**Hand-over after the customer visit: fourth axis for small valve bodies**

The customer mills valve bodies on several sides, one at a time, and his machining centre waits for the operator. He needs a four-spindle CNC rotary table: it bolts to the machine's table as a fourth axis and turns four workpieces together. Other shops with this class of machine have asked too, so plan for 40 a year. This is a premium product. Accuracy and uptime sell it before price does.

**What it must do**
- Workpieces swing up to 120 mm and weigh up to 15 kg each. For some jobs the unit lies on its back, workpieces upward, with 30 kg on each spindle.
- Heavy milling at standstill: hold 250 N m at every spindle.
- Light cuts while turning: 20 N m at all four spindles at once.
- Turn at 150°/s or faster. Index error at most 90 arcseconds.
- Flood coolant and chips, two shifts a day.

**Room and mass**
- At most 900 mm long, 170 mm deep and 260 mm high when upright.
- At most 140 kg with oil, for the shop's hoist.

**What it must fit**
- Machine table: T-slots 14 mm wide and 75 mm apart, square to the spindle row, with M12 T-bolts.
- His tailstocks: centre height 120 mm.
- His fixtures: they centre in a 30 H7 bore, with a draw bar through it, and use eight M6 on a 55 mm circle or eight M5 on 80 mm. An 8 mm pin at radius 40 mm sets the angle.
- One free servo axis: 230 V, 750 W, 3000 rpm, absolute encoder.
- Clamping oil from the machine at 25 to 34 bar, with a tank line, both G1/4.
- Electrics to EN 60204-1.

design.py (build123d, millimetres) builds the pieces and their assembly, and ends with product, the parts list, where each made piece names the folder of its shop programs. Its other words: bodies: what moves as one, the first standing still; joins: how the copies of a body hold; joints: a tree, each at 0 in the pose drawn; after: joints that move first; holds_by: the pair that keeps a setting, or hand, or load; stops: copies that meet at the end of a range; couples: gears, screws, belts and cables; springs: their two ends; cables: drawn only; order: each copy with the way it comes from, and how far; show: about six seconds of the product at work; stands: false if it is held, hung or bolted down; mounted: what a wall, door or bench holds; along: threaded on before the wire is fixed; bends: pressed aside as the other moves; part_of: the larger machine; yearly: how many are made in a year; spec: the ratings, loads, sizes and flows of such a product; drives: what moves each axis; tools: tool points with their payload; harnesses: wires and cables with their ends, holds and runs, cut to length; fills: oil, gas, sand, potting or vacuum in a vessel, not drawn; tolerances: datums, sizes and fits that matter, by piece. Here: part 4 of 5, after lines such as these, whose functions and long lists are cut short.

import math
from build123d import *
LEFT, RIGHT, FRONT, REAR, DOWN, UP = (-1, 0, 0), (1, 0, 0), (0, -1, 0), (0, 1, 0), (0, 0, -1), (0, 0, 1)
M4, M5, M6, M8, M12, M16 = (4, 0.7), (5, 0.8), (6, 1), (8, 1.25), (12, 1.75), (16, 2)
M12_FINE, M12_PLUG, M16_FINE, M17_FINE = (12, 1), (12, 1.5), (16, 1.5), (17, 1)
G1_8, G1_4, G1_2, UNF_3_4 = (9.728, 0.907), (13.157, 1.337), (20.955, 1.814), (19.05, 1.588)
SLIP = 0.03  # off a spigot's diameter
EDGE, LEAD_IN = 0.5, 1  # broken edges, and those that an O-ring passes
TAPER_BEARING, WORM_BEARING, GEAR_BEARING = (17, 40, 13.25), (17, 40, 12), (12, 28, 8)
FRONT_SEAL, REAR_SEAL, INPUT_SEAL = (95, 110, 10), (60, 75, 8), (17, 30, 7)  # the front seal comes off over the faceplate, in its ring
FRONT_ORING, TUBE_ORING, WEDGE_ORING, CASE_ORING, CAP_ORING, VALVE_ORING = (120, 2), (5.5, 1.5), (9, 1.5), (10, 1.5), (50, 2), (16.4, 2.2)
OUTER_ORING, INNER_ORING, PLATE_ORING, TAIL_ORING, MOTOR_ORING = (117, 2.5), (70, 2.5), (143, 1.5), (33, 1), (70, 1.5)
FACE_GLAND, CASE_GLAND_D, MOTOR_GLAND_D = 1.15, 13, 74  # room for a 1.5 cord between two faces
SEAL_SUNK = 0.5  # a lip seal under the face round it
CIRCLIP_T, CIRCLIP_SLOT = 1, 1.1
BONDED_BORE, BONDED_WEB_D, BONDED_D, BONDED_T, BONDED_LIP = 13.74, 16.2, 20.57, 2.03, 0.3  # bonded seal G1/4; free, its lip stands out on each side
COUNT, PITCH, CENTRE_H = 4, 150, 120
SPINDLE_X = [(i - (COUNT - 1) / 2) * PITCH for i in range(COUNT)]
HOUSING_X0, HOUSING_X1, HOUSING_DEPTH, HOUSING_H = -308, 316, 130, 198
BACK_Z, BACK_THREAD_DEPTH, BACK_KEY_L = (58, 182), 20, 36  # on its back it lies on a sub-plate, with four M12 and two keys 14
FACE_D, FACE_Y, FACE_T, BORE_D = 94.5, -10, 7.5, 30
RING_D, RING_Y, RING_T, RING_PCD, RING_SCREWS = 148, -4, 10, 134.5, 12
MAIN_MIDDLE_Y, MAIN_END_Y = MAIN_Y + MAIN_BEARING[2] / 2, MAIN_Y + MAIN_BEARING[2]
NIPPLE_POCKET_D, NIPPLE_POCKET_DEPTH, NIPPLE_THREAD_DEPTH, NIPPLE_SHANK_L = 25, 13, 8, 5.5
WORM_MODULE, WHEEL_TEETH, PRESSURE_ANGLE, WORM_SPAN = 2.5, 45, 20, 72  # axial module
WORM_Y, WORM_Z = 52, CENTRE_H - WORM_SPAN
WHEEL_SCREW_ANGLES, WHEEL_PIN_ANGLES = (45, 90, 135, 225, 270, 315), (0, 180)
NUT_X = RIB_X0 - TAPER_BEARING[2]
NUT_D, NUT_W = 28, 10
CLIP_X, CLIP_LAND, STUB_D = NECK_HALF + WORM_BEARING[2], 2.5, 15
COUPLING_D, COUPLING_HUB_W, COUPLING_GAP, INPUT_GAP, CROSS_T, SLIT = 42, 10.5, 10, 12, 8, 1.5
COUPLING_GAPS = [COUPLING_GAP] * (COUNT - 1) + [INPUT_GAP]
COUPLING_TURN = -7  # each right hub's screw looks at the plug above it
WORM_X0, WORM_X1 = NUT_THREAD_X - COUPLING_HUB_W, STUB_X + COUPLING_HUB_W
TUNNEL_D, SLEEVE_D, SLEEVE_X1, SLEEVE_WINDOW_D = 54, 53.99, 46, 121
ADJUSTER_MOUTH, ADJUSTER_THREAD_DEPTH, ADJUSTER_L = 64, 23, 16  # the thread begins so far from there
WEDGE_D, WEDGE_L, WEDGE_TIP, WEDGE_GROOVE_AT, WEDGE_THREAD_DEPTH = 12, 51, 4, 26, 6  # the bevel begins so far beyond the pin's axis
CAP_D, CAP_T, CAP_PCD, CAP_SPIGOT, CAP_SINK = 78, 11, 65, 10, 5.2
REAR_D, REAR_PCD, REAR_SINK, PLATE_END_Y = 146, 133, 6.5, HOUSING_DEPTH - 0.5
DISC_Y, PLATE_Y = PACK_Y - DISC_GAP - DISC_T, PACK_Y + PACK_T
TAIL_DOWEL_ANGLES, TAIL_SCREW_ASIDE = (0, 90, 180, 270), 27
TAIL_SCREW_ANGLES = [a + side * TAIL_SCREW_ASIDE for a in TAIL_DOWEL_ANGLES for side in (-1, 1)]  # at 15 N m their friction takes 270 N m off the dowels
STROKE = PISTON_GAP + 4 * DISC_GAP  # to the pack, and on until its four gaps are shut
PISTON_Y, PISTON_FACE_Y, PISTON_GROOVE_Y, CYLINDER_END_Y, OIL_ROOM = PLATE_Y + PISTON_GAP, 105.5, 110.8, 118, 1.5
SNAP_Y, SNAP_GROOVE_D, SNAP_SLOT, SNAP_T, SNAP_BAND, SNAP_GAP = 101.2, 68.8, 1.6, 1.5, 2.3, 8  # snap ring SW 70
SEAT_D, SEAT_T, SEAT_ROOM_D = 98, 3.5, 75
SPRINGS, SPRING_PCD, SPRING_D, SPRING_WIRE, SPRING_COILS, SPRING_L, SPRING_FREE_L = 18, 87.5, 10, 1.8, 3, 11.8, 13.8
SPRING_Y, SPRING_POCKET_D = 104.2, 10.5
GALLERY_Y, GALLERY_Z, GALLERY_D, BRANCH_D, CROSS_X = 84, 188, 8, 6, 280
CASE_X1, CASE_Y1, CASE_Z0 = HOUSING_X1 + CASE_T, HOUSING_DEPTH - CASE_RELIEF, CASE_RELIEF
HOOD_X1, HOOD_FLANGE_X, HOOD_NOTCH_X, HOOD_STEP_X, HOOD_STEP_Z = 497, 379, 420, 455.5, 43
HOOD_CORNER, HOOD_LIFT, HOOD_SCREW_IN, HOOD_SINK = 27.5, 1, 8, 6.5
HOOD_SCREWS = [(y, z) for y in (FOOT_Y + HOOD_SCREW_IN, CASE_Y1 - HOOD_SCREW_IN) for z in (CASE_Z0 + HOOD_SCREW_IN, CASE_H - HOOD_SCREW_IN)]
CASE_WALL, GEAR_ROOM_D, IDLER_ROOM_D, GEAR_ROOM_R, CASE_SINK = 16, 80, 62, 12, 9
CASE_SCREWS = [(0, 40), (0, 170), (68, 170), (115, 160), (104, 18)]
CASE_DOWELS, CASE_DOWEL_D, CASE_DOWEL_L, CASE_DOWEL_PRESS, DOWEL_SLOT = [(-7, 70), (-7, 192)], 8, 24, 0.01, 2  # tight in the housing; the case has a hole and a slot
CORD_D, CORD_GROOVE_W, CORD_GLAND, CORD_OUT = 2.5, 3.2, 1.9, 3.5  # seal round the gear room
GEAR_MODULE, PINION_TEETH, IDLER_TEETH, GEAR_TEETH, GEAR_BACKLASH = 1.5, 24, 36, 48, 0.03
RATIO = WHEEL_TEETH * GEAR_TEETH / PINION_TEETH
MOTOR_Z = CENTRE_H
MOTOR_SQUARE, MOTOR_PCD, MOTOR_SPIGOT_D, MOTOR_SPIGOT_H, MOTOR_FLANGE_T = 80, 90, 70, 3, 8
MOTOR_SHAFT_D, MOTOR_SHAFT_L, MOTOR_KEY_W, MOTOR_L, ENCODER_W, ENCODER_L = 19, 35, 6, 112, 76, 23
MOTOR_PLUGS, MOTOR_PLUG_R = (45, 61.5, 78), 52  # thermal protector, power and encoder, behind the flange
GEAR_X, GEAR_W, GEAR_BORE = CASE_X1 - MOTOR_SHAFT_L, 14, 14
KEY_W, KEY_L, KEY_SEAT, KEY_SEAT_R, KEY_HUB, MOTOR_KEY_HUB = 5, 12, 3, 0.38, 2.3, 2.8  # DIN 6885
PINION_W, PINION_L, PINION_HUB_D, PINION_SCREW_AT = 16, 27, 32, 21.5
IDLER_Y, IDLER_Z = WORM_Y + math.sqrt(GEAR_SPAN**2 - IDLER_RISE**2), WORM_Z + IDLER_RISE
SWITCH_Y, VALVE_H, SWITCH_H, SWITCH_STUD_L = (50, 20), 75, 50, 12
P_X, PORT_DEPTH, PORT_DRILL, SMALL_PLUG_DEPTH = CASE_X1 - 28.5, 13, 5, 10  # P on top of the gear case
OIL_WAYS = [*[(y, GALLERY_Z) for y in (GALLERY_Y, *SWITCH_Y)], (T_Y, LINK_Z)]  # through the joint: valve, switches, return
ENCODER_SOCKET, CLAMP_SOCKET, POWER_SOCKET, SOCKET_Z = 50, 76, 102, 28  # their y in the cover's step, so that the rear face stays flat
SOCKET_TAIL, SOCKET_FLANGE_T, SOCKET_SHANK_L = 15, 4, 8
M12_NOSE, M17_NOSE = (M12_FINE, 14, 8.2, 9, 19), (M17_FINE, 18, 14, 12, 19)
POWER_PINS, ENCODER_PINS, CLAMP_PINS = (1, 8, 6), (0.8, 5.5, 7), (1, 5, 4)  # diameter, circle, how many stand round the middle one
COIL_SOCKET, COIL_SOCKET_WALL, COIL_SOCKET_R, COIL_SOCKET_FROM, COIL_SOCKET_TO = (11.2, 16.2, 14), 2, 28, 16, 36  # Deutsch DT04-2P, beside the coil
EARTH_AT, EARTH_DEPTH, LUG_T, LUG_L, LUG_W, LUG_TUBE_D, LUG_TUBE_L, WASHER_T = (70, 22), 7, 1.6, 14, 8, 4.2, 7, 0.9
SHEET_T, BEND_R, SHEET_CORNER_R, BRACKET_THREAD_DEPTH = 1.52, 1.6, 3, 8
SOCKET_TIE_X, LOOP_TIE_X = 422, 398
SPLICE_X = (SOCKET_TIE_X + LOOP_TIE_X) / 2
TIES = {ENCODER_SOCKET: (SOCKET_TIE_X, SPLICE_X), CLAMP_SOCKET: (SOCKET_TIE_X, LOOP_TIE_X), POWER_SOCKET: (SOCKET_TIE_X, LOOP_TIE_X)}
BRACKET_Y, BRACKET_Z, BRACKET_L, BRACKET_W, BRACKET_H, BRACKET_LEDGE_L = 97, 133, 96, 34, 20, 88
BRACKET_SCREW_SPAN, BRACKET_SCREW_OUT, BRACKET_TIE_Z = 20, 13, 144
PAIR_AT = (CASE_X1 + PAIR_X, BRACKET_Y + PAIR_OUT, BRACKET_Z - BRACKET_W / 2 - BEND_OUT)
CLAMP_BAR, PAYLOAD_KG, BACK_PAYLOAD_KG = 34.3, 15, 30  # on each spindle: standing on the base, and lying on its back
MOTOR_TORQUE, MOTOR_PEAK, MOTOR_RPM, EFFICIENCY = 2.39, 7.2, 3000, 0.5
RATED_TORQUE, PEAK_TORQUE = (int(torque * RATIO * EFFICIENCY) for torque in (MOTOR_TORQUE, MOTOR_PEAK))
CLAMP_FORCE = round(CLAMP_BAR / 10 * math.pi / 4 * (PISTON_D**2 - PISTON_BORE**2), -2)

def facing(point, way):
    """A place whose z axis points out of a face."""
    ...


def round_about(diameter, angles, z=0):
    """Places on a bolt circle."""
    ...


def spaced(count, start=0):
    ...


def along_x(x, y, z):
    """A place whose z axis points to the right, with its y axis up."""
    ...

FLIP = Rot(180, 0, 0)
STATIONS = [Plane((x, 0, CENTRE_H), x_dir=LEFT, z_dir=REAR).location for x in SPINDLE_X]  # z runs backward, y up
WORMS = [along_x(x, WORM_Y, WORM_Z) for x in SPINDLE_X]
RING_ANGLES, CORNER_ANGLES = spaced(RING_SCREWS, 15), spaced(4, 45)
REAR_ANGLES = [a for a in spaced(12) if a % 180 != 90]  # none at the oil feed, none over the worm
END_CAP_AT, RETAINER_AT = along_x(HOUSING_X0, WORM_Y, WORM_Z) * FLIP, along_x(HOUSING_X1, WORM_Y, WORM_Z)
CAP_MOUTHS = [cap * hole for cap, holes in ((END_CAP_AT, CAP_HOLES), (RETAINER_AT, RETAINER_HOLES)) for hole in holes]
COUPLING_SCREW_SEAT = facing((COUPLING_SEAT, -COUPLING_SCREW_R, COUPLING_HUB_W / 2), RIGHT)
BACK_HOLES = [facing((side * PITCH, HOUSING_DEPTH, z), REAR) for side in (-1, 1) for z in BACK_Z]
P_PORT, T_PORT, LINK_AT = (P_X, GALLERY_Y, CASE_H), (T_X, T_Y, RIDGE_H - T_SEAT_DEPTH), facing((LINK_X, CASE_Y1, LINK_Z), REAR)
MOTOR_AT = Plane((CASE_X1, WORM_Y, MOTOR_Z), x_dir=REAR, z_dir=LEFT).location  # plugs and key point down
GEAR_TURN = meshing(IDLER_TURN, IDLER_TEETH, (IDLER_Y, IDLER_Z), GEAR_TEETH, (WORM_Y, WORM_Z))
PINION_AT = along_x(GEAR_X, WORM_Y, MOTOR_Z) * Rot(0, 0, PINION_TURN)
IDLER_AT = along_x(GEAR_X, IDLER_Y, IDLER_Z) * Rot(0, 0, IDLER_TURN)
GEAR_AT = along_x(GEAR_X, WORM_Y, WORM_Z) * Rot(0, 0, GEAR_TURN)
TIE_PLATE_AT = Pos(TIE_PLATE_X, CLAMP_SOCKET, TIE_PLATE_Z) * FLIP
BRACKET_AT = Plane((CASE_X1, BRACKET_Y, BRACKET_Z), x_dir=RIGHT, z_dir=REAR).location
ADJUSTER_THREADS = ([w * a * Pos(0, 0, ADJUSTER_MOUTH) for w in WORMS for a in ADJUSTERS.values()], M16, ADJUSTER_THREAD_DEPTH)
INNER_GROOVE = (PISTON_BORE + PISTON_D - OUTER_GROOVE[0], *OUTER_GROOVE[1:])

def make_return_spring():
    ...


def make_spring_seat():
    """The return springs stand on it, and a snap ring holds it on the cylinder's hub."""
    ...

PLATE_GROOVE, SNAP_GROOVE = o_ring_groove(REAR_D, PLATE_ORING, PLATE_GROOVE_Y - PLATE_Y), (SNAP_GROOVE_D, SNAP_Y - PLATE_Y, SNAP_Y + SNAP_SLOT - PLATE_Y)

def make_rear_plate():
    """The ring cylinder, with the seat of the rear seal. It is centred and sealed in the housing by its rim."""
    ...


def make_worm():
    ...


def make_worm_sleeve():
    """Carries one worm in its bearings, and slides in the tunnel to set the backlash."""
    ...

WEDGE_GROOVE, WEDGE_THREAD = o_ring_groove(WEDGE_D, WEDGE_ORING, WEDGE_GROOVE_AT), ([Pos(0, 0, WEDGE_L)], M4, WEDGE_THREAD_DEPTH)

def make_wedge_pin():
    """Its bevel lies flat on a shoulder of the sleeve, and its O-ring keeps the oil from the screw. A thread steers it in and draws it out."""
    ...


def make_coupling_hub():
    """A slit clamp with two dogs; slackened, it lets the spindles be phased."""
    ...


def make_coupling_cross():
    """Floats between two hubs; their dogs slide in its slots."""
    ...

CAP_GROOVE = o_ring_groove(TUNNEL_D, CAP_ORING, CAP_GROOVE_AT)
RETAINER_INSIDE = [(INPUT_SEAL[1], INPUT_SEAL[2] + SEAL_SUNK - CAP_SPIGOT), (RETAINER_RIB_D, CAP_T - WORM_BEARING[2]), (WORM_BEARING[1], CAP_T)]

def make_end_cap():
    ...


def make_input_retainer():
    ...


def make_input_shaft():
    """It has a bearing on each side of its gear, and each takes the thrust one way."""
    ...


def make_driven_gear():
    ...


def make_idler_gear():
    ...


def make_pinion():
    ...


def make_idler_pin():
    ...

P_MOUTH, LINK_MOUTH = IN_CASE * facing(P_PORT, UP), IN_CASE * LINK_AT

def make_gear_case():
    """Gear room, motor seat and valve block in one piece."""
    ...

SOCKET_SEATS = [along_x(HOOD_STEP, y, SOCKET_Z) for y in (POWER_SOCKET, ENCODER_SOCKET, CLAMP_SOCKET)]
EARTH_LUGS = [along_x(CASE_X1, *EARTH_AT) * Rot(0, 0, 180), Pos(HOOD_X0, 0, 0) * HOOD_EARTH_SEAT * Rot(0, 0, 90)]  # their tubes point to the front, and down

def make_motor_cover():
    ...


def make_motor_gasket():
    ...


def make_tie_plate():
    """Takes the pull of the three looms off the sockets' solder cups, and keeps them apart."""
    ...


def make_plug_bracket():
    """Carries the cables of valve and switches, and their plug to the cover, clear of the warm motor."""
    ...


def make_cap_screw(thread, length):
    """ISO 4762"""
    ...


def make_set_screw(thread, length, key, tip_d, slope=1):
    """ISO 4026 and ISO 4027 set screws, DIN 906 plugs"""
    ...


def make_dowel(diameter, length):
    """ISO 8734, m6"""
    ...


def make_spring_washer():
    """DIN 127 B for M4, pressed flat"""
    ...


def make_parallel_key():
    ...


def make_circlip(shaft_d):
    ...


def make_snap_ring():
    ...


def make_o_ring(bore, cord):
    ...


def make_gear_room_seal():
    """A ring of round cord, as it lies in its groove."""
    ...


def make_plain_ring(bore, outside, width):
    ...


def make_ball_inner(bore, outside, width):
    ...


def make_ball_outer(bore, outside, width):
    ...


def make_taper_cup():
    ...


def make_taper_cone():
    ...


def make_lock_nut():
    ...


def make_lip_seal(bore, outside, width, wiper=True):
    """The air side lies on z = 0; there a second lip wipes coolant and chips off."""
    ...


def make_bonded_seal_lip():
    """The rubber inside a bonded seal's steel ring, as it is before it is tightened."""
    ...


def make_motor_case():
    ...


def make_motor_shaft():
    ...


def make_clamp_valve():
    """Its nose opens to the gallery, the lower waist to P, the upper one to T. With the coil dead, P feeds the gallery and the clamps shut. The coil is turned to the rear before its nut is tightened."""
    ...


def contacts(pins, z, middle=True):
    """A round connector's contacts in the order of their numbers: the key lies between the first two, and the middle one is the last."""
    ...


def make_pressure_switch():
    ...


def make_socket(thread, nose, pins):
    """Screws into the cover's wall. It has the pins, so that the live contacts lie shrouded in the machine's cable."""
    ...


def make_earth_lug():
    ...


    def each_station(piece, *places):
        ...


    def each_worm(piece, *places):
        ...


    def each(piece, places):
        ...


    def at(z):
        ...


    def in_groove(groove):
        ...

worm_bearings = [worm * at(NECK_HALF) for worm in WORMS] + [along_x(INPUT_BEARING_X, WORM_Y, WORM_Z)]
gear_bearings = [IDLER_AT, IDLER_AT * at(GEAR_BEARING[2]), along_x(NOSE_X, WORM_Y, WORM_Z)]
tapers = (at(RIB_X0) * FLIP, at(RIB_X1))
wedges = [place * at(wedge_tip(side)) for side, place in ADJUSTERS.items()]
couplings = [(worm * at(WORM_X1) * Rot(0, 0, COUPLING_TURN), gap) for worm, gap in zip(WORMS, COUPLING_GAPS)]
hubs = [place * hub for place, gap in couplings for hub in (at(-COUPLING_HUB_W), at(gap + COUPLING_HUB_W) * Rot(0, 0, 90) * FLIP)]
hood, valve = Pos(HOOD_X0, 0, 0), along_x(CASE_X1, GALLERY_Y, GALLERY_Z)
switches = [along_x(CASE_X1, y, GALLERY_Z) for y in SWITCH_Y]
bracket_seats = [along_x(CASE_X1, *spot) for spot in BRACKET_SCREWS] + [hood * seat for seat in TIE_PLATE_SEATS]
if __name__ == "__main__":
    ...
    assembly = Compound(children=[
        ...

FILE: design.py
        *each_station(make_o_ring(*INNER_ORING), at(PISTON_Y) * in_groove(INNER_GROOVE)),  # Piston inner O-ring
        *each_station(make_return_spring(), *round_about(SPRING_PCD, spaced(SPRINGS), SPRING_Y)),  # Return spring
        *each_station(make_spring_seat(), at(SPRING_Y - SEAT_T)),  # Spring seat
        *each_station(make_snap_ring(), at(SNAP_Y)),  # Snap ring
        *each_station(make_rear_plate(), at(PLATE_Y)),  # Rear plate
        *each_station(make_o_ring(*PLATE_ORING), at(PLATE_Y) * in_groove(PLATE_GROOVE)),  # Plate O-ring
        *each_station(make_lip_seal(*REAR_SEAL), at(PLATE_END_Y - SEAL_SUNK) * FLIP),  # Rear seal
        *each_station(make_cap_screw(M6, 40), *round_about(REAR_PCD, REAR_ANGLES, PLATE_END_Y - REAR_SINK)),  # Rear screw

        *each_worm(make_worm(), at(0)),  # Worm
        *each_worm(make_worm_sleeve(), at(0)),  # Worm sleeve
        *each_worm(make_taper_cup(), *tapers),  # Taper bearing outer ring
        *each_worm(make_taper_cone(), *tapers),  # Taper bearing inner ring
        *each_worm(make_lock_nut(), at(NUT_X) * FLIP),  # Lock nut
        *each(make_ball_outer(*WORM_BEARING), worm_bearings),  # Worm bearing outer ring
        *each(make_ball_inner(*WORM_BEARING), worm_bearings),  # Worm bearing inner ring
        *each_worm(make_circlip(WORM_BEARING[0]), at(CLIP_X)),  # Bearing circlip
        *each(make_coupling_hub(), hubs),  # Coupling hub
        *each(make_cap_screw(M6, 18), [hub * COUPLING_SCREW_SEAT for hub in hubs]),  # Coupling screw
        *each(make_coupling_cross(), [place * at((gap - CROSS_T) / 2) for place, gap in couplings]),  # Coupling cross
        *each_worm(make_wedge_pin(), *wedges),  # Wedge pin
        *each_worm(make_o_ring(*WEDGE_ORING), *[wedge * in_groove(WEDGE_GROOVE) for wedge in wedges]),  # Wedge O-ring
        *each_worm(make_set_screw(M16, ADJUSTER_L, 8, 12), *[wedge * at(WEDGE_L + ADJUSTER_L) for wedge in wedges]),  # Adjusting screw
        END_CAP_AT * make_end_cap(),  # End cap-1
        RETAINER_AT * make_input_retainer(),  # Input retainer-1
        *each(make_o_ring(*CAP_ORING), [cap * in_groove(CAP_GROOVE) for cap in (END_CAP_AT, RETAINER_AT)]),  # Cap O-ring
        *each(make_cap_screw(M5, 14), [mouth * at(-CAP_SINK) for mouth in CAP_MOUTHS]),  # Cap screw
        RETAINER_AT * at(RETAINER_INSIDE[0][1]) * FLIP * make_lip_seal(*INPUT_SEAL, wiper=False),  # Input seal-1
        GEAR_AT * make_input_shaft(),  # Input shaft-1

        GEAR_AT * Pos(GEAR_BORE / 2 - KEY_SEAT, 0, GEAR_W / 2) * Rot(0, 90, 0) * make_parallel_key(),  # Parallel key-1
        GEAR_AT * make_driven_gear(),  # Driven gear-1
        GEAR_AT * at(GEAR_W) * make_circlip(GEAR_BORE),  # Gear circlip-1
        IDLER_AT * make_idler_gear(),  # Idler gear-1
        IDLER_AT * make_idler_pin(),  # Idler pin-1
        *each(make_ball_outer(*GEAR_BEARING), gear_bearings),  # Gear bearing outer ring
        *each(make_ball_inner(*GEAR_BEARING), gear_bearings),  # Gear bearing inner ring
        IDLER_AT * at(-CIRCLIP_T) * make_circlip(GEAR_BEARING[0]),  # Idler circlip-1
        PINION_AT * make_pinion(),  # Pinion-1
        PINION_AT * facing((0, MOTOR_SHAFT_D / 2 + 6, PINION_SCREW_AT), REAR) * make_set_screw(M5, 6, 2.5, 3.8),  # Pinion screw-1
        Pos(HOUSING_X1, 0, 0) * make_gear_case(),  # Gear case-1
        *each(make_cap_screw(M8, 55), [along_x(CASE_X1 - CASE_SINK, y, z) for y, z in CASE_SCREWS]),  # Case screw
        *each(make_dowel(CASE_DOWEL_D, CASE_DOWEL_L), [along_x(HOUSING_X1 - CASE_DOWEL_L / 2, y, z) for y, z in CASE_DOWELS]),  # Case dowel
        *each(make_o_ring(*CASE_ORING), [along_x(HOUSING_X1 + CASE_ORING[1] / 2, y, z) for y, z in OIL_WAYS]),  # Case O-ring
        along_x(HOUSING_X1 + CORD_GLAND / 2, 0, 0) * make_gear_room_seal(),  # Gear room seal-1
        MOTOR_AT * at(FACE_GLAND / 2) * make_o_ring(*MOTOR_ORING),  # Motor O-ring-1
        MOTOR_AT * make_motor_case(),  # Motor case-1
        MOTOR_AT * make_motor_shaft(),  # Motor shaft-1
        *each(make_cap_screw(M6, 18), [MOTOR_AT * p * FLIP for p in round_about(MOTOR_PCD, CORNER_ANGLES, -MOTOR_FLANGE_T)]),  # Motor screw
        valve * make_clamp_valve(),  # Clamp valve-1
        valve * at(-VALVE_ORING[1] / 2) * make_o_ring(*VALVE_ORING),  # Valve O-ring-1
        *each(make_plain_ring(BONDED_WEB_D, BONDED_D, BONDED_T), switches),  # Bonded seal ring
        *each(make_bonded_seal_lip(), switches),  # Bonded seal lip
        switches[0] * at(BONDED_T) * make_pressure_switch(),  # Clamp switch-1
        switches[1] * at(BONDED_T) * make_pressure_switch(),  # Unclamp switch-1
        *each(make_earth_lug(), EARTH_LUGS),  # Earth lug
        *each(make_spring_washer(), [seat * at(LUG_T) for seat in EARTH_LUGS]),  # Earth washer
        *each(make_cap_screw(M4, 8), [seat * at(LUG_T + WASHER_T) for seat in EARTH_LUGS]),  # Earth screw
        along_x(CASE_X1, 0, 0) * make_motor_gasket(),  # Motor gasket-1
        hood * make_motor_cover(),  # Motor cover-1
        *each(make_cap_screw(M6, 16), [along_x(HOOD_FLANGE_X - HOOD_SINK, y, z) for y, z in HOOD_SCREWS]),  # Motor cover screw
        hood * SOCKET_SEATS[0] * make_socket(M16_FINE, M17_NOSE, POWER_PINS),  # Power socket-1
        hood * SOCKET_SEATS[1] * make_socket(M16_FINE, M12_NOSE, ENCODER_PINS),  # Encoder socket-1
        hood * SOCKET_SEATS[2] * make_socket(M16_FINE, M12_NOSE, CLAMP_PINS),  # Clamp socket-1
        TIE_PLATE_AT * make_tie_plate(),  # Tie plate-1
        BRACKET_AT * make_plug_bracket(),  # Plug bracket-1
        *each(make_cap_screw(M4, 8), [seat * at(SHEET_T) for seat in bracket_seats]),  # Bracket screw
    ])


# ---------------------------------------------------------------- the product

UNITS = range(1, COUNT + 1)
LINE = [*[f"worm {n}" for n in UNITS], "input"]
PAINT, BLACK = "#cdd1de paint", "blackened steel"


def made(name, material, finish, **more):
    return {name: {"folder": name.lower().replace(" ", "_"), "material": material, "finish": finish, **more}}


def bought(name, what, material=None, finish=None, grams=None, *threads, **more):
    entry = {"bought": what, "material": material, "finish": finish, "grams": grams, "threads": list(threads), **more}
    return {name: {key: value for key, value in entry.items() if value}}


def thread_of(thread, start, end, male=True, place=Location()):
    first, last = (list((place * Pos(0, 0, z)).position) for z in (start, end))
    return {"male": male, "d": thread[0], "pitch": thread[1], "from": first, "to": last}


def socket_threads(thread, nose):
    return thread_of(thread, 0, -SOCKET_SHANK_L), thread_of(nose[0], nose[1], SOCKET_FLANGE_T)


def share(name, count, unit=1):
    """The copies of a piece that one unit takes."""
    return [f"{name}-{(unit - 1) * count + k}" for k in range(1, count + 1)]


def of(unit, *names):
    return [f"{name}-{unit}" for name in names]


def rings(bearing, number):
    return of(number, f"{bearing} inner ring", f"{bearing} outer ring")


def put(copies, way=None, travel=40, **more):
    return {"put": copies, **({"from": way, "travel": travel} if way else {}), **more}


def group(name, steps, way, travel):
    return [{"group": name, "steps": steps}, put([f"@{name}"], way, travel)]


def outward(place):
    return list(Plane(place).z_dir)


def hub_steps(number, way):
    screw_way = outward(WORMS[0] * Rot(0, 0, COUPLING_TURN + 90 * (way == LEFT)) * COUPLING_SCREW_SEAT)
    return [put(of(number, "Coupling hub"), way), put(of(number, "Coupling screw"), screw_way)]


def worm_steps(n):
    """Each unit is built on the bench, and plugged onto its neighbour from the nearer end of the tunnel."""
    way, x = LEFT if n <= COUNT / 2 else RIGHT, SPINDLE_X[n - 1]
    adjusters = [(k, outward(ADJUSTER_THREADS[0][k - 1])) for k in (2 * n - 1, 2 * n)]
    return [
        *group(f"worm {n}", [
            put(of(n, "Worm sleeve")),
            put(rings("Taper bearing", 2 * n), RIGHT, 110),
            put(of(n, "Worm"), RIGHT, 150),
            put(rings("Taper bearing", 2 * n - 1), LEFT, 50),
            put(of(n, "Lock nut"), LEFT),
            put(rings("Worm bearing", n), RIGHT),
            put(of(n, "Bearing circlip"), RIGHT),
            *(hub_steps(2 * n - 2, LEFT) if n > 1 else []),
            *hub_steps(2 * n - 1, RIGHT),
            put(of(n, "Coupling cross"), RIGHT),
        ], way, HOUSING_X1 - abs(x) + PITCH),
        *[step for k, slant in adjusters for step in group(f"wedge {k}", [put(of(k, "Wedge pin")), put(of(k, "Wedge O-ring"), slant)], slant, 100)],
        *[put(of(k, "Adjusting screw"), slant, 60) for k, slant in adjusters],
    ]


def spindle_steps(n):
    return [
        put(of(n, "Worm wheel"), path=[[0, 0, 4], [-1, 16, 0], [1, 5, -4], [0, 80, 0]]),  # from the rear, over the worm, and down into its thread
        *group(f"spindle {n}", [
            put(of(n, "Spindle")),
            put(rings("Main bearing", n), REAR, 110),
            put(of(n, "Bearing spacer"), REAR, 100),
            put(share("Tail dowel", len(TAIL_DOWEL_ANGLES), n), REAR),
        ], FRONT, 150),
        *group(f"front ring {n}", [put(of(n, "Front ring")), put(of(n, "Front seal", "Front O-ring"), REAR)], FRONT, 40),
        put(share("Ring screw", RING_SCREWS, n), FRONT),
        put(share("Wheel pin", 2, n), REAR, 110),
        put(of(n, "Wheel ring"), REAR, 80),
        put(share("Wheel screw", len(WHEEL_SCREW_ANGLES), n), REAR, 110),
        put(rings("Rear bearing", n), REAR, 70),
    ]


def clamp_steps(n):
    return [
        *group(f"tube {n}", [put(of(n, "Feed tube")), put(of(2 * n - 1, "Tube O-ring"), FRONT), put(of(2 * n, "Tube O-ring"), REAR)], REAR, 50),
        put(of(n, "Bearing carrier", "Tail spacer"), REAR, 70),
        *[put(of(2 * n - 1, piece), REAR) for piece in ("Brake disc", "Clamp plate")],
        put(of(n, "Hub shim", "Rim shim"), REAR),
        *[put(of(2 * n, piece), REAR) for piece in ("Brake disc", "Clamp plate")],
        *group(f"tail {n}", [put(of(n, "Tail ring")), put(of(n, "Tail O-ring"), FRONT)], REAR, 50),
        put(share("Tail screw", len(TAIL_SCREW_ANGLES), n), REAR, 60),
        *group(f"cylinder {n}", [
            put(of(n, "Piston")),
            put(of(n, "Piston outer O-ring", "Piston inner O-ring"), REAR),
            put(of(n, "Rear plate"), REAR),
            put(share("Return spring", SPRINGS, n), FRONT),
            put(of(n, "Spring seat"), FRONT),
            put(of(n, "Snap ring"), FRONT),
            put(of(n, "Rear seal"), REAR),
            put(of(n, "Plate O-ring"), FRONT),
        ], REAR, 50),
        put(share("Rear screw", len(REAR_ANGLES), n), REAR, 60),
    ]


def floating(gap):
    """How far a cross can slide each way between its hubs."""
    return [side * (gap - CROSS_T) / 2 for side in (-1, 1)]


def fit(at, d, size, **more):
    return {"at": at, "d": d, "size": size, **more}


def fits(mouths, d, depth, size, **more):
    """The same fit half-way down each of these holes."""
    return [fit(list((mouth * Pos(0, 0, -depth / 2)).position), d, size, **more) for mouth in mouths]


def grooved_fits(d, size, groove, **more):
    """A diameter on both sides of its O-ring groove, and the groove's floor."""
    floor, start, end = groove
    return [*[fit([0, 0, z], d, size, **more) for z in (start - EDGE, end + EDGE)], fit([0, 0, (start + end) / 2], floor, "h9" if floor < d else "H9")]


def fine(seat, register, features, **more):
    """The tolerances of a round piece, from the face that it seats on and the diameter that centres it."""
    return {"general": "ISO 2768-fH", "datums": [seat, register], "features": features, **more}


def level(at, within, **more):
    return {"at": at, "place": within, **more}


def earth_steps(n, way):
    return [put(of(n, piece), way) for piece in ("Earth lug", "Earth washer", "Earth screw")]


def spring_end(n, angle, y):
    return list((STATIONS[n - 1] * round_about(SPRING_PCD, [angle], y)[0]).position)


# The wiring lies under the motor cover
TO_RELIEF, TO_SPLICE = 17.5, SOCKET_TIE_X - SPLICE_X  # free lengths on the tie plate
LOOM_ON_WEB = 6.5  # from the bracket's front face to the middle of its three cables
SWITCH_FORK, EARTH_FORK, MOTOR_FORK = [480, 78, GALLERY_Z], [374, 74, 40], [396, 44, 44]
# Each loom from the cover lies in a loop that lets the cover stand 100 off, and keeps clear of its joint
CONTROL_LOOP = [[388, 78, 42], [406, 88, 58], [440, 104, 70]]
EARTH_LOOP = [[371, 54, 58], [370, 20, 54], [370, 30, 24]]
ENCODER_LOOP = [[390, 28, 28], [416, 6, 28], [442, 28, 35]]
COVER_OFF = "Earth screw-1"  # the last step before the cover closes


def socket_end(name, y, pins, middle, **others):
    """The solder cups on a socket's back, each under a shrink sleeve."""
    back = along_x(HOOD_STEP_X - SOCKET_TAIL, y, SOCKET_Z)
    cups = dict(zip([*map(str, range(1, pins[2] + 1)), middle], contacts(pins, 0)), **others)
    return {"on": f"{name} socket-1", "by": "solder", "at": list(back.position), "out": LEFT, "pins": {pin: list((back * cup).position) for pin, cup in cups.items()}}


def splice_end(y):
    """A parallel crimp under a glue-lined shrink sleeve."""
    return {"by": "splice", "at": [SPLICE_X, y, SOCKET_Z], "along": LEFT}


def plate_ties(y):
    return {name: {"tie": "Tie plate-1", "at": [x, y, SOCKET_Z], "along": LEFT} for name, x in zip(("relief", "tie"), TIES[y])}


def motor_end(number, housing):
    """The housing goes on once the socket's loom has been fed through the cover's wall."""
    return {"on": "Motor case-1", "by": housing, "at": [CASE_X1 + MOTOR_PLUGS[number], WORM_Y, MOTOR_Z - MOTOR_PLUG_R], "out": DOWN, "row": REAR, "fitted_in_place": True, "after": COVER_OFF}


def pair_end(out, other, **more):
    return {"on": "Plug bracket-1", "by": "Micro-Fit 2x3", "at": PAIR_AT, "out": out, "row": RIGHT, "mates": f"{other}.pair", **more}


def earth_end(n):
    lug = Plane(EARTH_LUGS[n - 1])
    return {"on": f"Earth screw-{n}", "drawn": f"Earth lug-{n}", "by": "ring M4", "after": f"Earth screw-{n}",
            "at": list(lug.from_local_coords((LUG_L, 0, LUG_TUBE_D / 2))), "out": list(lug.x_dir), "row": list(lug.z_dir)}


def switch_end(name, y):
    """Straight, since the switch's key stops wherever its thread does."""
    return {"on": f"{name} switch-1", "by": "M12 4", "at": [CASE_X1 + BONDED_T + SWITCH_H, y, GALLERY_Z], "out": RIGHT, "row": REAR,
            "keyed": "by the cables' lengths and by marker sleeves; swapped, neither switch reports, since they close different pins"}


MOTOR = "AC servo motor 80 flange, 0.75 kW, 3000 rpm, 230 V, absolute encoder, oil seal, thermal protector 130 C in the winding"
CROSSED = "crossed roller bearing 80 x 120 x 16, split outer ring, 42.1 kN, running accuracy P5"
TAPERED = "taper roller bearing 30203, 17 x 40 x 13.25"
BONDED = "bonded seal G 1/4, 13.74 x 20.57 x 2.03, nitrile, 400 bar"
SEALED_SCREW = "ISO4762 M6x40, 12.9, self-sealing with an O-ring under the head"
BORED_WITHIN = 0.06  # what this leaves in a worm's centre distance, its adjustment takes up
CAP_FITS = grooved_fits(TUNNEL_D - SLIP, "h7", CAP_GROOVE)
INPUT_FITS = ("h6", "h8", "js5", None, "js5", None, None, "js5")  # along INPUT_STEPS

product = {
    "name": "four-spindle CNC rotary table",
    "yearly": 40,
    "pieces": {
        **made("Housing", "cast iron GJL-300", PAINT, threads=[*[thread_of(M12, 0, -BACK_THREAD_DEPTH, False, place) for place in BACK_HOLES], thread_of(G1_4, 0, -PORT_DEPTH, False, Pos(T_PORT))]),
        **made("Top cover", "mild steel S235", "#55564f paint"),
        **made("Top gasket", "rubber NBR", "black rubber"),
        **made("Spindle", "alloy steel 42CrMo4", "ground steel"),
        **made("Front ring", "steel C45", "chrome"),
        **made("Bearing spacer", "steel C45", "ground steel"),
        **made("Worm wheel", "bronze CuSn12", "bronze"),
        **made("Wheel ring", "spring steel", "steel"),
        **made("Tail spacer", "steel C45", "ground steel"),
        **made("Bearing carrier", "steel C45", "steel"),
        **made("Brake disc", "spring steel", "steel"),
        **made("Hub shim", "spring steel", "steel"),
        **made("Clamp plate", "spring steel", "steel", flexible=True),
        **made("Rim shim", "spring steel", "steel"),
        **made("Tail ring", "alloy steel 42CrMo4", "ground steel"),
        **made("Piston", "alloy steel 42CrMo4", "steel"),
        **made("Return spring", "spring steel", "steel"),
        **made("Spring seat", "alloy steel 42CrMo4", "steel"),
        **made("Feed tube", "steel C45", "steel"),
        **made("Rear plate", "steel C45", BLACK),

        **made("Worm", "nitriding steel 31CrMoV9", "ground steel"),
        **made("Worm sleeve", "alloy steel 42CrMo4", "ground steel"),
        **made("Wedge pin", "alloy steel 42CrMo4", "steel"),
        **made("Coupling hub", "alloy steel 42CrMo4", "steel"),
        **made("Coupling cross", "bronze CuSn12", "bronze"),
        **made("End cap", "steel C45", BLACK),
        **made("Input retainer", "steel C45", "steel"),
        **made("Input shaft", "alloy steel 42CrMo4", "ground steel"),
        **made("Driven gear", "alloy steel 42CrMo4", "steel"),
        **made("Idler gear", "alloy steel 42CrMo4", "steel"),
        **made("Pinion", "alloy steel 42CrMo4", "steel"),
        **made("Idler pin", "alloy steel 42CrMo4", "steel"),
        **made("Gear case", "cast iron GJL-300", PAINT, threads=[thread_of(G1_4, 0, -PORT_DEPTH, False, P_MOUTH)]),
        **made("Motor cover", "aluminium A356", PAINT),
        **made("Motor gasket", "rubber NBR", "grey rubber"),
        **made("Tie plate", "steel DC01", "zinc steel"),
        **made("Plug bracket", "steel DC01", "zinc steel"),
        **bought("Top cover screw", "ISO7380 M5x12, thread lock patch", finish=BLACK),
        **bought("Ring screw", "ISO4762 M6x14, thread lock patch", finish=BLACK),
        **bought("Wheel screw", "ISO4762 M6x30, thread lock patch", finish=BLACK),
        **bought("Tail screw", SEALED_SCREW, finish=BLACK),
        **bought("Rear screw", SEALED_SCREW, finish=BLACK),
        **bought("Coupling screw", "ISO4762 M6x18, thread lock patch", finish=BLACK),
        **bought("Cap screw", "ISO4762 M5x14, thread lock patch", finish=BLACK),
        **bought("Case screw", "ISO4762 M8x55", finish=BLACK),
        **bought("Motor screw", "ISO4762 M6x18, thread lock patch", finish=BLACK),
        **bought("Earth screw", "ISO4762 M4x8", finish="zinc steel"),
        **bought("Bracket screw", "ISO4762 M4x8, thread lock patch", finish="zinc steel"),
        **bought("Motor cover screw", "ISO4762 M6x16, thread lock patch", finish=BLACK),
        **bought("Pinion screw", "ISO4026 M5x6, thread lock patch", finish=BLACK),
        **bought("Adjusting screw", "ISO4026 M16x16, nylon locking patch", finish=BLACK),
        **bought("Earth washer", "spring lock washer M4, DIN 127 B, 4.1 x 7.6 x 0.9", "zinc steel", "zinc steel", 0.19),
        **bought("Wheel pin", "slotted spring pin ISO 8752 6 x 26, heavy duty, 26.04 kN", "spring steel", BLACK, 3.5),
        **bought("Tail dowel", "hardened dowel pin 6 m6 x 16, steel, ISO 8734", "hardened steel, 60 HRC", "ground steel", 3.55),
        **bought("Case dowel", "hardened dowel pin 8 m6 x 24, steel, ISO 8734", "hardened steel, 60 HRC", "ground steel", 9.47),
        **bought("Parallel key", "parallel key DIN6885 A 5 x 5 x 12, steel C45", "steel C45", "bright steel", 2.1),
        **bought("Bearing circlip", "shaft circlip DIN 471 17 x 1, groove 16.2 x 1.1", "spring steel", BLACK, 0.8, flexible=True),
        **bought("Gear circlip", "shaft circlip DIN 471 14 x 1, groove 13.4 x 1.1", "spring steel", BLACK, 0.6, flexible=True),
        **bought("Idler circlip", "shaft circlip DIN 471 12 x 1, groove 11.5 x 1.1", "spring steel", BLACK, 0.5, flexible=True),
        **bought("Snap ring", "snap ring for shafts SW 70 x 1.5, groove 68.8 x 1.6", "spring steel", BLACK, 5.8, flexible=True),
        **bought("Lock nut", "precision lock nut M17 x 1, 28 x 10, radial screws", "alloy steel 42CrMo4", BLACK, 29, thread_of(M17_FINE, 0, NUT_W, male=False)),
        **bought("Small plug", "taper screw plug DIN906 R1/8, steel, hexagon socket 5", "mild steel S235", "zinc steel", 3.6, thread_of(G1_8, 0, -8)),
        **bought("Oil plug", "taper screw plug DIN906 R1/4, steel, hexagon socket 7", "mild steel S235", "zinc steel", 8.1, thread_of(G1_4, 0, -10)),
        **bought("Grease nipple", "grease nipple M6, DIN 71412 A, straight", "zinc steel", "zinc steel", 3.1, thread_of(M6, -NIPPLE_SHANK_L, 0)),
        **bought("Bonded seal ring", BONDED, "zinc steel", "zinc steel", 2),
        **bought("Bonded seal lip", BONDED, "rubber", "black rubber", 0.147),
        **bought("Top plug", "screw plug DIN908 M12x1.5, steel, hexagon socket 6", "mild steel S235", "zinc steel", 13.4, thread_of(M12_PLUG, 0, -12)),
        **bought("Sealing ring", "flat sealing ring DIN 7603 12 x 15.5 x 1.5, copper, for M12", "copper", "copper", 1),
        **bought("Sight glass", "oil sight glass G1/2, clear polyamide, hexagon 22", "PA12", "clear", 5, thread_of(G1_2, 0, -11)),
        **bought("Sight glass washer", "flat washer 21 x 27 x 1.5, NBR, sold with the sight glass", "rubber NBR", "black rubber", 0.4),
        **bought("Breather", "breather plug G1/4, oil- and water-repellent membrane, IP67", "brass, nickel plated", "nickel", 17, thread_of(G1_4, 0, -9)),
        **bought("Main bearing outer ring", CROSSED, "bearing steel", "ground steel", 402.4),
        **bought("Main bearing inner ring", CROSSED, "bearing steel", "ground steel", 297.6),
        **bought("Taper bearing outer ring", TAPERED, "bearing steel 100Cr6", "ground steel", 25),
        **bought("Taper bearing inner ring", TAPERED, "bearing steel 100Cr6", "ground steel", 50),
        **bought("Rear bearing outer ring", "BEARING 6011"),
        **bought("Rear bearing inner ring", "BEARING 6011"),
        **bought("Worm bearing outer ring", "BEARING 6203"),
        **bought("Worm bearing inner ring", "BEARING 6203"),
        **bought("Gear bearing outer ring", "BEARING 6001"),
        **bought("Gear bearing inner ring", "BEARING 6001"),
        **bought("Front seal", "rotary shaft seal 95 x 110 x 10, type AS, nbr", "rubber", "black rubber", 52),
        **bought("Rear seal", "rotary shaft seal 60 x 75 x 8, type AS, nbr", "rubber", "black rubber", 28),
        **bought("Input seal", "rotary shaft seal 17 x 30 x 7, type A, nbr", "rubber", "black rubber", 7.4),
        **{f"{name} O-ring": {"bought": f"ORING {bore}x{cord}", "material": "rubber NBR"} for name, (bore, cord) in (
            ("Front", FRONT_ORING), ("Tube", TUBE_ORING), ("Wedge", WEDGE_ORING), ("Case", CASE_ORING), ("Cap", CAP_ORING), ("Plate", PLATE_ORING),
            ("Tail", TAIL_ORING), ("Motor", MOTOR_ORING), ("Valve", VALVE_ORING), ("Piston outer", OUTER_ORING), ("Piston inner", INNER_ORING))},
        **bought("Gear room seal", "round sealing cord 2.5, NBR 70, vulcanised endless", "rubber NBR", "black rubber", 2.7),
        **bought("Motor case", MOTOR, "aluminium and steel", "black paint", 2088),
        **bought("Motor shaft", MOTOR, "steel C45", "steel", 312),
        **bought("Clamp valve", "cartridge valve size 8, solenoid 3/2, nose open to the lower waist with the coil dead, 3/4-16 UNF, 24 V DC 19 W, coil with suppressor diode and Deutsch DT04-2P", "steel", "zinc steel", 460, thread_of(UNF_3_4, -3, -11)),
        **bought("Clamp switch", "pressure switch G1/4, closes above 24 bar, 24 V DC, M12 A, contact on 1 and 4", "steel", "zinc steel", 90, thread_of(G1_4, 0, -SWITCH_STUD_L)),
        **bought("Unclamp switch", "pressure switch G1/4, closes below 2.5 bar, proof to 300 bar, 24 V DC, M12 A, contact on 1 and 2", "steel", "zinc steel", 90, thread_of(G1_4, 0, -SWITCH_STUD_L)),
        **bought("Earth lug", "bare ring terminal 2.5 mm2, M4", "copper", "tin", 1.2),
        **bought("Power socket", "circular connector M17, 6 pins and earth, panel, screw-in, 630 V, 14 A", "brass, nickel plated", "nickel", 32, *socket_threads(M16_FINE, M17_NOSE)),
        **bought("Encoder socket", "circular connector M12 A, 8 pins, panel, screw-in, 30 V, 2 A", "brass, nickel plated", "nickel", 21, *socket_threads(M16_FINE, M12_NOSE)),
        **bought("Clamp socket", "circular connector M12 A, 5 pins, panel, screw-in, 60 V, 4 A", "brass, nickel plated", "nickel", 21, *socket_threads(M16_FINE, M12_NOSE)),
    },
    "bodies": {
        "frame": ["Housing-1"],
        **{f"spindle {n}": of(n, "Spindle", "Main bearing inner ring", "Bearing spacer", "Worm wheel", "Wheel ring", "Rear bearing inner ring", "Tail spacer", "Hub shim", "Tail ring", "Tail O-ring")
           + share("Brake disc", 2, n) + share("Wheel screw", len(WHEEL_SCREW_ANGLES), n) + share("Tail screw", len(TAIL_SCREW_ANGLES), n) + share("Wheel pin", 2, n) + share("Tail dowel", len(TAIL_DOWEL_ANGLES), n) for n in UNITS},
        **{f"worm {n}": of(n, "Worm", "Lock nut", "Worm bearing inner ring", "Bearing circlip") + share("Taper bearing inner ring", 2, n)
           + [copy for k in (2 * n - 2, 2 * n - 1) if k for copy in of(k, "Coupling hub", "Coupling screw")] for n in UNITS},
        **{f"cross {n}": of(n, "Coupling cross") for n in UNITS},
        "input": of(1, "Input shaft", "Parallel key", "Driven gear", "Gear circlip") + of(2 * COUNT, "Coupling hub", "Coupling screw") + [f"Worm bearing inner ring-{COUNT + 1}", "Gear bearing inner ring-3"],
        "idler": ["Idler gear-1"] + share("Gear bearing outer ring", 2),
        "rotor": of(1, "Motor shaft", "Pinion", "Pinion screw"),
        **{f"piston {n}": of(n, "Piston", "Piston outer O-ring", "Piston inner O-ring") for n in UNITS},
    },
    "joins": [
        *[[f"{piece}-{n}", f"{seat}-{n}", "press"] for n in UNITS for piece, seat in (
            ("Front seal", "Front ring"), ("Rear seal", "Rear plate"), ("Rear bearing inner ring", "Spindle"), ("Worm wheel", "Spindle"), ("Worm bearing inner ring", "Worm"))],
        *[[pin, f"Spindle-{n}", "press"] for n in UNITS for pin in share("Wheel pin", 2, n) + share("Tail dowel", len(TAIL_DOWEL_ANGLES), n)],
        *[[hub, shaft, "clamp"] for n in UNITS for hub, shaft in zip(share("Coupling hub", 2, n), (f"Worm-{n}", f"Worm-{n + 1}" if n < COUNT else "Input shaft-1"))],
        *[[dowel, "Housing-1", "press"] for dowel in share("Case dowel", 2)],
        *[[ring, "Idler gear-1", "press"] for ring in share("Gear bearing outer ring", 2)],
        *[[piece, "Input shaft-1", "press"] for piece in (f"Worm bearing inner ring-{COUNT + 1}", "Driven gear-1", "Gear bearing inner ring-3")],
        ["Input seal-1", "Input retainer-1", "press"],
        ["Idler pin-1", "Gear case-1", "press"],
    ],
    "joints": [
        *[{"name": f"A{n}", "type": "hinge", "on": "frame", "moves": f"spindle {n}", "at": [x, MAIN_MIDDLE_Y, CENTRE_H], "axis": REAR} for n, x in zip(UNITS, SPINDLE_X)],
        *[{"name": shaft, "type": "hinge", "on": "frame", "moves": shaft, "at": [x, WORM_Y, WORM_Z], "axis": RIGHT} for shaft, x in zip(LINE, [*SPINDLE_X, GEAR_X])],
        *[{"name": f"float {n}", "type": "slide", "on": f"worm {n}", "moves": f"cross {n}", "at": [x + WORM_X1 + gap / 2, WORM_Y, WORM_Z], "axis": RIGHT, "range": floating(gap), "holds_by": "load"}
          for n, x, gap in zip(UNITS, SPINDLE_X, COUPLING_GAPS)],
        {"name": "idler", "type": "hinge", "on": "frame", "moves": "idler", "at": [GEAR_X + GEAR_BEARING[2], IDLER_Y, IDLER_Z], "axis": RIGHT},
        {"name": "motor", "type": "hinge", "on": "frame", "moves": "rotor", "at": [CASE_X1, WORM_Y, MOTOR_Z], "axis": RIGHT},
        *[{"name": f"clamp {n}", "type": "slide", "on": "frame", "moves": f"piston {n}", "at": [x, PISTON_GROOVE_Y, CENTRE_H], "axis": FRONT, "range": [0, STROKE]} for n, x in zip(UNITS, SPINDLE_X)],
    ],
    # The piston meets the pack, and bends its plates and discs through their four gaps until they lie solid on the carrier
    "bends": [[f"Clamp plate-{2 * n}", f"Piston-{n}"] for n in UNITS],
    "stops": [{"joint": f"clamp {n}", "at": end, "between": [f"Piston-{n}", mate]} for n in UNITS for end, mate in ((0, f"Rear plate-{n}"), (STROKE, f"Clamp plate-{2 * n}"))]
    + [{"joint": f"float {n}", "at": end, "between": [f"Coupling cross-{n}", hub]} for n, gap in zip(UNITS, COUPLING_GAPS) for end, hub in zip(floating(gap), share("Coupling hub", 2, n))],
    # The train is listed backward from A1; in truth the motor drives the worms, and they all four wheels
    "couples": [
        {"follows": "worm 1", "drive": "A1", "ratio": WHEEL_TEETH, "between": ["Worm-1", "Worm wheel-1"]},
        *[{"follows": LINE[n], "drive": LINE[n - 1], "ratio": 1, "between": [f"Coupling hub-{2 * n}", f"Coupling cross-{n}"]} for n in UNITS],
        *[{"follows": f"A{n}", "drive": f"worm {n}", "ratio": 1 / WHEEL_TEETH, "between": of(n, "Worm wheel", "Worm")} for n in UNITS[1:]],
        {"follows": "idler", "drive": "input", "ratio": -GEAR_TEETH / IDLER_TEETH, "between": ["Idler gear-1", "Driven gear-1"]},
        {"follows": "motor", "drive": "idler", "ratio": -IDLER_TEETH / PINION_TEETH, "between": ["Pinion-1", "Idler gear-1"]},
    ],
    "springs": [{"copy": copy, "from": ["frame", spring_end(n, angle, SPRING_Y)], "to": [f"piston {n}", spring_end(n, angle, SPRING_Y + SPRING_L)]}
                for n in UNITS for copy, angle in zip(share("Return spring", SPRINGS, n), spaced(SPRINGS))],
    "drives": [
        # The four spindles share this torque. The motor has no brake: the worms lock themselves, and the clamps hold the cut
        {"joint": "A1", "by": ["Motor case-1", "Motor shaft-1"], "rated": RATED_TORQUE, "peak": PEAK_TORQUE, "speed": 6 * MOTOR_RPM / RATIO, "brake": False},
        *[{"joint": f"clamp {n}", "by": of(n, "Rear plate", "Piston"), "rated": CLAMP_FORCE, "peak": CLAMP_FORCE, "speed": 3, "brake": False} for n in UNITS],
    ],
    "tools": [{"on": f"Spindle-{n}", "at": [x, FACE_Y, CENTRE_H], "payload_kg": PAYLOAD_KG} for n, x in zip(UNITS, SPINDLE_X)],
    # All supplies come from the machining centre and are fused there; its stop button and door interlock cut them:
    # - servo drive with overload trip, 3 x 230 V, 4.5 A: power socket pins 1 to 3; its earth pin bonds motor, gear case and motor cover
    # - the drive's motor temperature input, 24 V DC, 10 mA: power socket pins 4 and 5, to the protector in the winding, which opens and stops the drive
    # - the drive's encoder input, 5 V, 0.2 A, limited to 1 A: encoder socket, in the pin order of EnDat 2.2, with the screen on its shell
    # - control supply, 24 V DC, fused at 2 A: clamp socket pins 1 and 3 (IEC 61076-2-101, with the usual colours)
    # - control output, 0.8 A: pin 5, to the valve's coil, which opens the clamps
    # - two control inputs, 10 mA: at standstill the machine cuts only on pin 4 (clamped), and it turns the spindles, with or without a cut, only on pin 2 (unclamped)
    "harnesses": [
        {"name": "Valve and switches", "after": "Bracket screw-1",
         "ends": {"pair": pair_end(UP, "Control"),
                  "valve": {"on": "Clamp valve-1", "by": "Deutsch 2", "at": [CASE_X1 + COIL_SOCKET_TO, GALLERY_Y + COIL_SOCKET_R, GALLERY_Z], "out": RIGHT, "row": REAR},
                  "clamped": switch_end("Clamp", SWITCH_Y[0]),
                  "unclamped": switch_end("Unclamp", SWITCH_Y[1])},
         "holds": {"tie": {"tie": "Plug bracket-1", "at": [PAIR_AT[0], BRACKET_Y + LOOM_ON_WEB, BRACKET_TIE_Z], "along": UP},
                   "fork": {"at": SWITCH_FORK, "along": FRONT}},
         "runs": [["pair", 23.5, "tie", 61, "valve"],
                  {"via": ["tie", 66, "fork"], "cover": "ties"},
                  ["fork", 41, "clamped"],
                  ["fork", 73, "unclamped"]],
         "cables": [{"kind": "2x0.5 PUR cable", "d": 5, "from": "pair", "to": "valve", "cores": [["VALVE", "1", "1", "brown", 0.8], ["0V", "4", "2", "blue", 0.8]]},
                    {"kind": "2x0.34 PUR cable", "d": 4.6, "from": "pair", "to": "clamped", "cores": [["+24V", "2", "1", "brown", 0.01], ["CLAMPED", "5", "4", "black", 0.01]]},
                    {"kind": "2x0.34 PUR cable", "d": 4.6, "from": "pair", "to": "unclamped", "cores": [["+24V", "3", "1", "brown", 0.01], ["UNCLAMPED", "6", "2", "white", 0.01]]}]},
        {"name": "Control", "after": "Clamp socket-1",
         "ends": {"socket": socket_end("Clamp", CLAMP_SOCKET, CLAMP_PINS, "5"),
                  "splice": splice_end(CLAMP_SOCKET),
                  "pair": pair_end(DOWN, "Valve and switches", fitted_in_place=True, after=COVER_OFF)},
         "holds": plate_ties(CLAMP_SOCKET),
         "runs": [["socket", TO_RELIEF, "relief", TO_SPLICE, "splice"],
                  ["splice", TO_SPLICE, "tie"],
                  {"via": ["tie", 135, *CONTROL_LOOP, "pair"], "cover": "grey braid"}],
         "wires": [["+24V", "socket.1", "splice.1", "0.34 mm2 brown PTFE", 0.02],
                   ["+24V", "splice.1", "pair.2", "0.34 mm2 brown PTFE", 0.01],
                   ["+24V", "splice.1", "pair.3", "0.34 mm2 brown PTFE", 0.01],
                   ["UNCLAMPED", "socket.2", "pair.6", "0.34 mm2 white PTFE", 0.01],
                   ["0V", "socket.3", "pair.4", "0.34 mm2 blue PTFE", 0.8],
                   ["CLAMPED", "socket.4", "pair.5", "0.34 mm2 black PTFE", 0.01],
                   ["VALVE", "socket.5", "pair.1", "0.34 mm2 grey PTFE", 0.8]]},
        {"name": "Power", "after": "Earth screw-2",
         "ends": {"socket": socket_end("Power", POWER_SOCKET, POWER_PINS, "PE"),
                  "splice": splice_end(POWER_SOCKET),
                  "protector": motor_end(0, "Micro-Fit 2x1"),
                  "motor": motor_end(1, "Mini-Fit 2x2"),
                  "case": earth_end(1),
                  "cover": earth_end(2)},
         "holds": {**plate_ties(POWER_SOCKET), "earth fork": {"at": EARTH_FORK, "along": FRONT}, "fork": {"at": MOTOR_FORK, "along": RIGHT}},
         "runs": [["socket", TO_RELIEF, "relief", TO_SPLICE, "splice"],
                  ["splice", TO_SPLICE, "tie", 40, "cover"],
                  {"via": ["tie", 44, "earth fork", 45, "fork"], "cover": "orange braid"},
                  ["earth fork", 135, *EARTH_LOOP, "case"],
                  ["fork", 44, "motor"],
                  ["fork", 34, "protector"]],
         "wires": [["U", "socket.1", "motor.1", "1 mm2 brown PTFE 600 V", 4.5],
                   ["V", "socket.2", "motor.2", "1 mm2 black PTFE 600 V", 4.5],
                   ["W", "socket.3", "motor.3", "1 mm2 grey PTFE 600 V", 4.5],
                   ["PE", "socket.PE", "splice.1", "1 mm2 green-yellow PTFE 600 V"],
                   ["PE", "splice.1", "motor.4", "1 mm2 green-yellow PTFE 600 V"],
                   ["PE", "splice.1", "case.1", "2.5 mm2 green-yellow silicone"],
                   ["PE", "splice.1", "cover.1", "2.5 mm2 green-yellow silicone"],
                   ["TH1", "socket.4", "protector.1", "0.34 mm2 white PTFE 600 V", 0.01],
                   ["TH2", "socket.5", "protector.2", "0.34 mm2 violet PTFE 600 V", 0.01]]},
        {"name": "Encoder", "after": "Encoder socket-1",
         "ends": {"socket": socket_end("Encoder", ENCODER_SOCKET, ENCODER_PINS, "8", shell=Pos(0, ENCODER_PINS[1])),
                  "encoder": motor_end(2, "Micro-Fit 2x4")},
         "holds": plate_ties(ENCODER_SOCKET),
         "runs": [["socket", TO_RELIEF, "relief", TO_SPLICE, "tie", 150, *ENCODER_LOOP, "encoder"]],
         "cables": [{"kind": "6x0.09 screened twisted-pair FEP cable", "d": 3.7, "from": "socket", "to": "encoder", "cores": [
             ["+5V", "8", "1", "brown", 0.2], ["ENC_0V", "5", "5", "white", 0.2],
             ["DATA+", "3", "2", "grey", 0.02], ["DATA-", "4", "6", "pink", 0.02],
             ["CLOCK+", "7", "3", "green", 0.02], ["CLOCK-", "6", "7", "yellow", 0.02],
             ["SCREEN", "shell", "8", "screen"]]}]},
    ],
    # Afterwards each worm's backlash is set from the rear, the faceplates are phased through the top plugs and ground together, and oil and grease go in
    "order": [
        put(["Housing-1"]),
        put(["Small plug-1", "Sight glass washer-1", "Breather-1"], LEFT),
        put(["Sight glass-1"], LEFT),
        put(["Small plug-2", "Oil plug-1"], REAR),
        put(share("Grease nipple", COUNT), DOWN),
        *[step for n in (2, 1, 3, 4) for step in worm_steps(n)],
        *group("input", [  # gear and bearings are pressed onto the bare shaft, with its other end on the anvil
            put(["Input shaft-1"]),
            put(["Parallel key-1"], (0, math.cos(math.radians(GEAR_TURN)), math.sin(math.radians(GEAR_TURN))), 50),
            put(["Driven gear-1"], RIGHT),
            put(["Gear circlip-1"], RIGHT),
            put(rings("Gear bearing", 3), RIGHT),
            put(rings("Worm bearing", COUNT + 1), LEFT, 60),
            put(["Input retainer-1"], LEFT, 60),
            put(["Input seal-1", "Cap O-ring-2"], LEFT),
            *hub_steps(2 * COUNT, LEFT),
        ], RIGHT, 50),
        *group("end cap", [put(["End cap-1"]), put(["Cap O-ring-1"], RIGHT)], LEFT, 40),
        put(share("Cap screw", 4, 1), LEFT),
        put(share("Cap screw", 4, 2), RIGHT),
        *[step for n in UNITS for step in spindle_steps(n)],
        *[step for n in UNITS for step in clamp_steps(n)],
        put(share("Case dowel", 2), RIGHT),
        *group("gear case", [
            put(["Idler gear-1"]),
            put(rings("Gear bearing", 2), LEFT),
            put(rings("Gear bearing", 1), LEFT),
            put(["Idler pin-1"], RIGHT),
            put(["Idler circlip-1"], LEFT),
            put(["Gear case-1"], RIGHT, 60),
            put(share("Case O-ring", len(OIL_WAYS)) + ["Gear room seal-1"], LEFT),
            put(["Oil plug-2"], FRONT),
            put(["Oil plug-3", "Small plug-3"], REAR),
        ], RIGHT, 60),
        put(share("Case screw", len(CASE_SCREWS)), RIGHT, 80),
        *[put(of(n, "Bonded seal ring", "Bonded seal lip"), RIGHT) for n in (1, 2)],
        put(["Clamp switch-1", "Unclamp switch-1"], RIGHT),
        *group("valve", [put(["Clamp valve-1"]), put(["Valve O-ring-1"], LEFT, 50)], RIGHT, 100),
        *group("motor", [put(["Motor case-1", "Motor shaft-1"]), put(["Motor O-ring-1", "Pinion-1"], LEFT), put(["Pinion screw-1"], REAR)], RIGHT, 120),
        put(share("Motor screw", 4), RIGHT, 130),
        put(["Plug bracket-1"], RIGHT, 130),
        put(share("Bracket screw", 2, 1), RIGHT, 130),
        put(["Motor gasket-1"], RIGHT, 130),  # a closed ring: it goes on before any wire joins cover and gear case
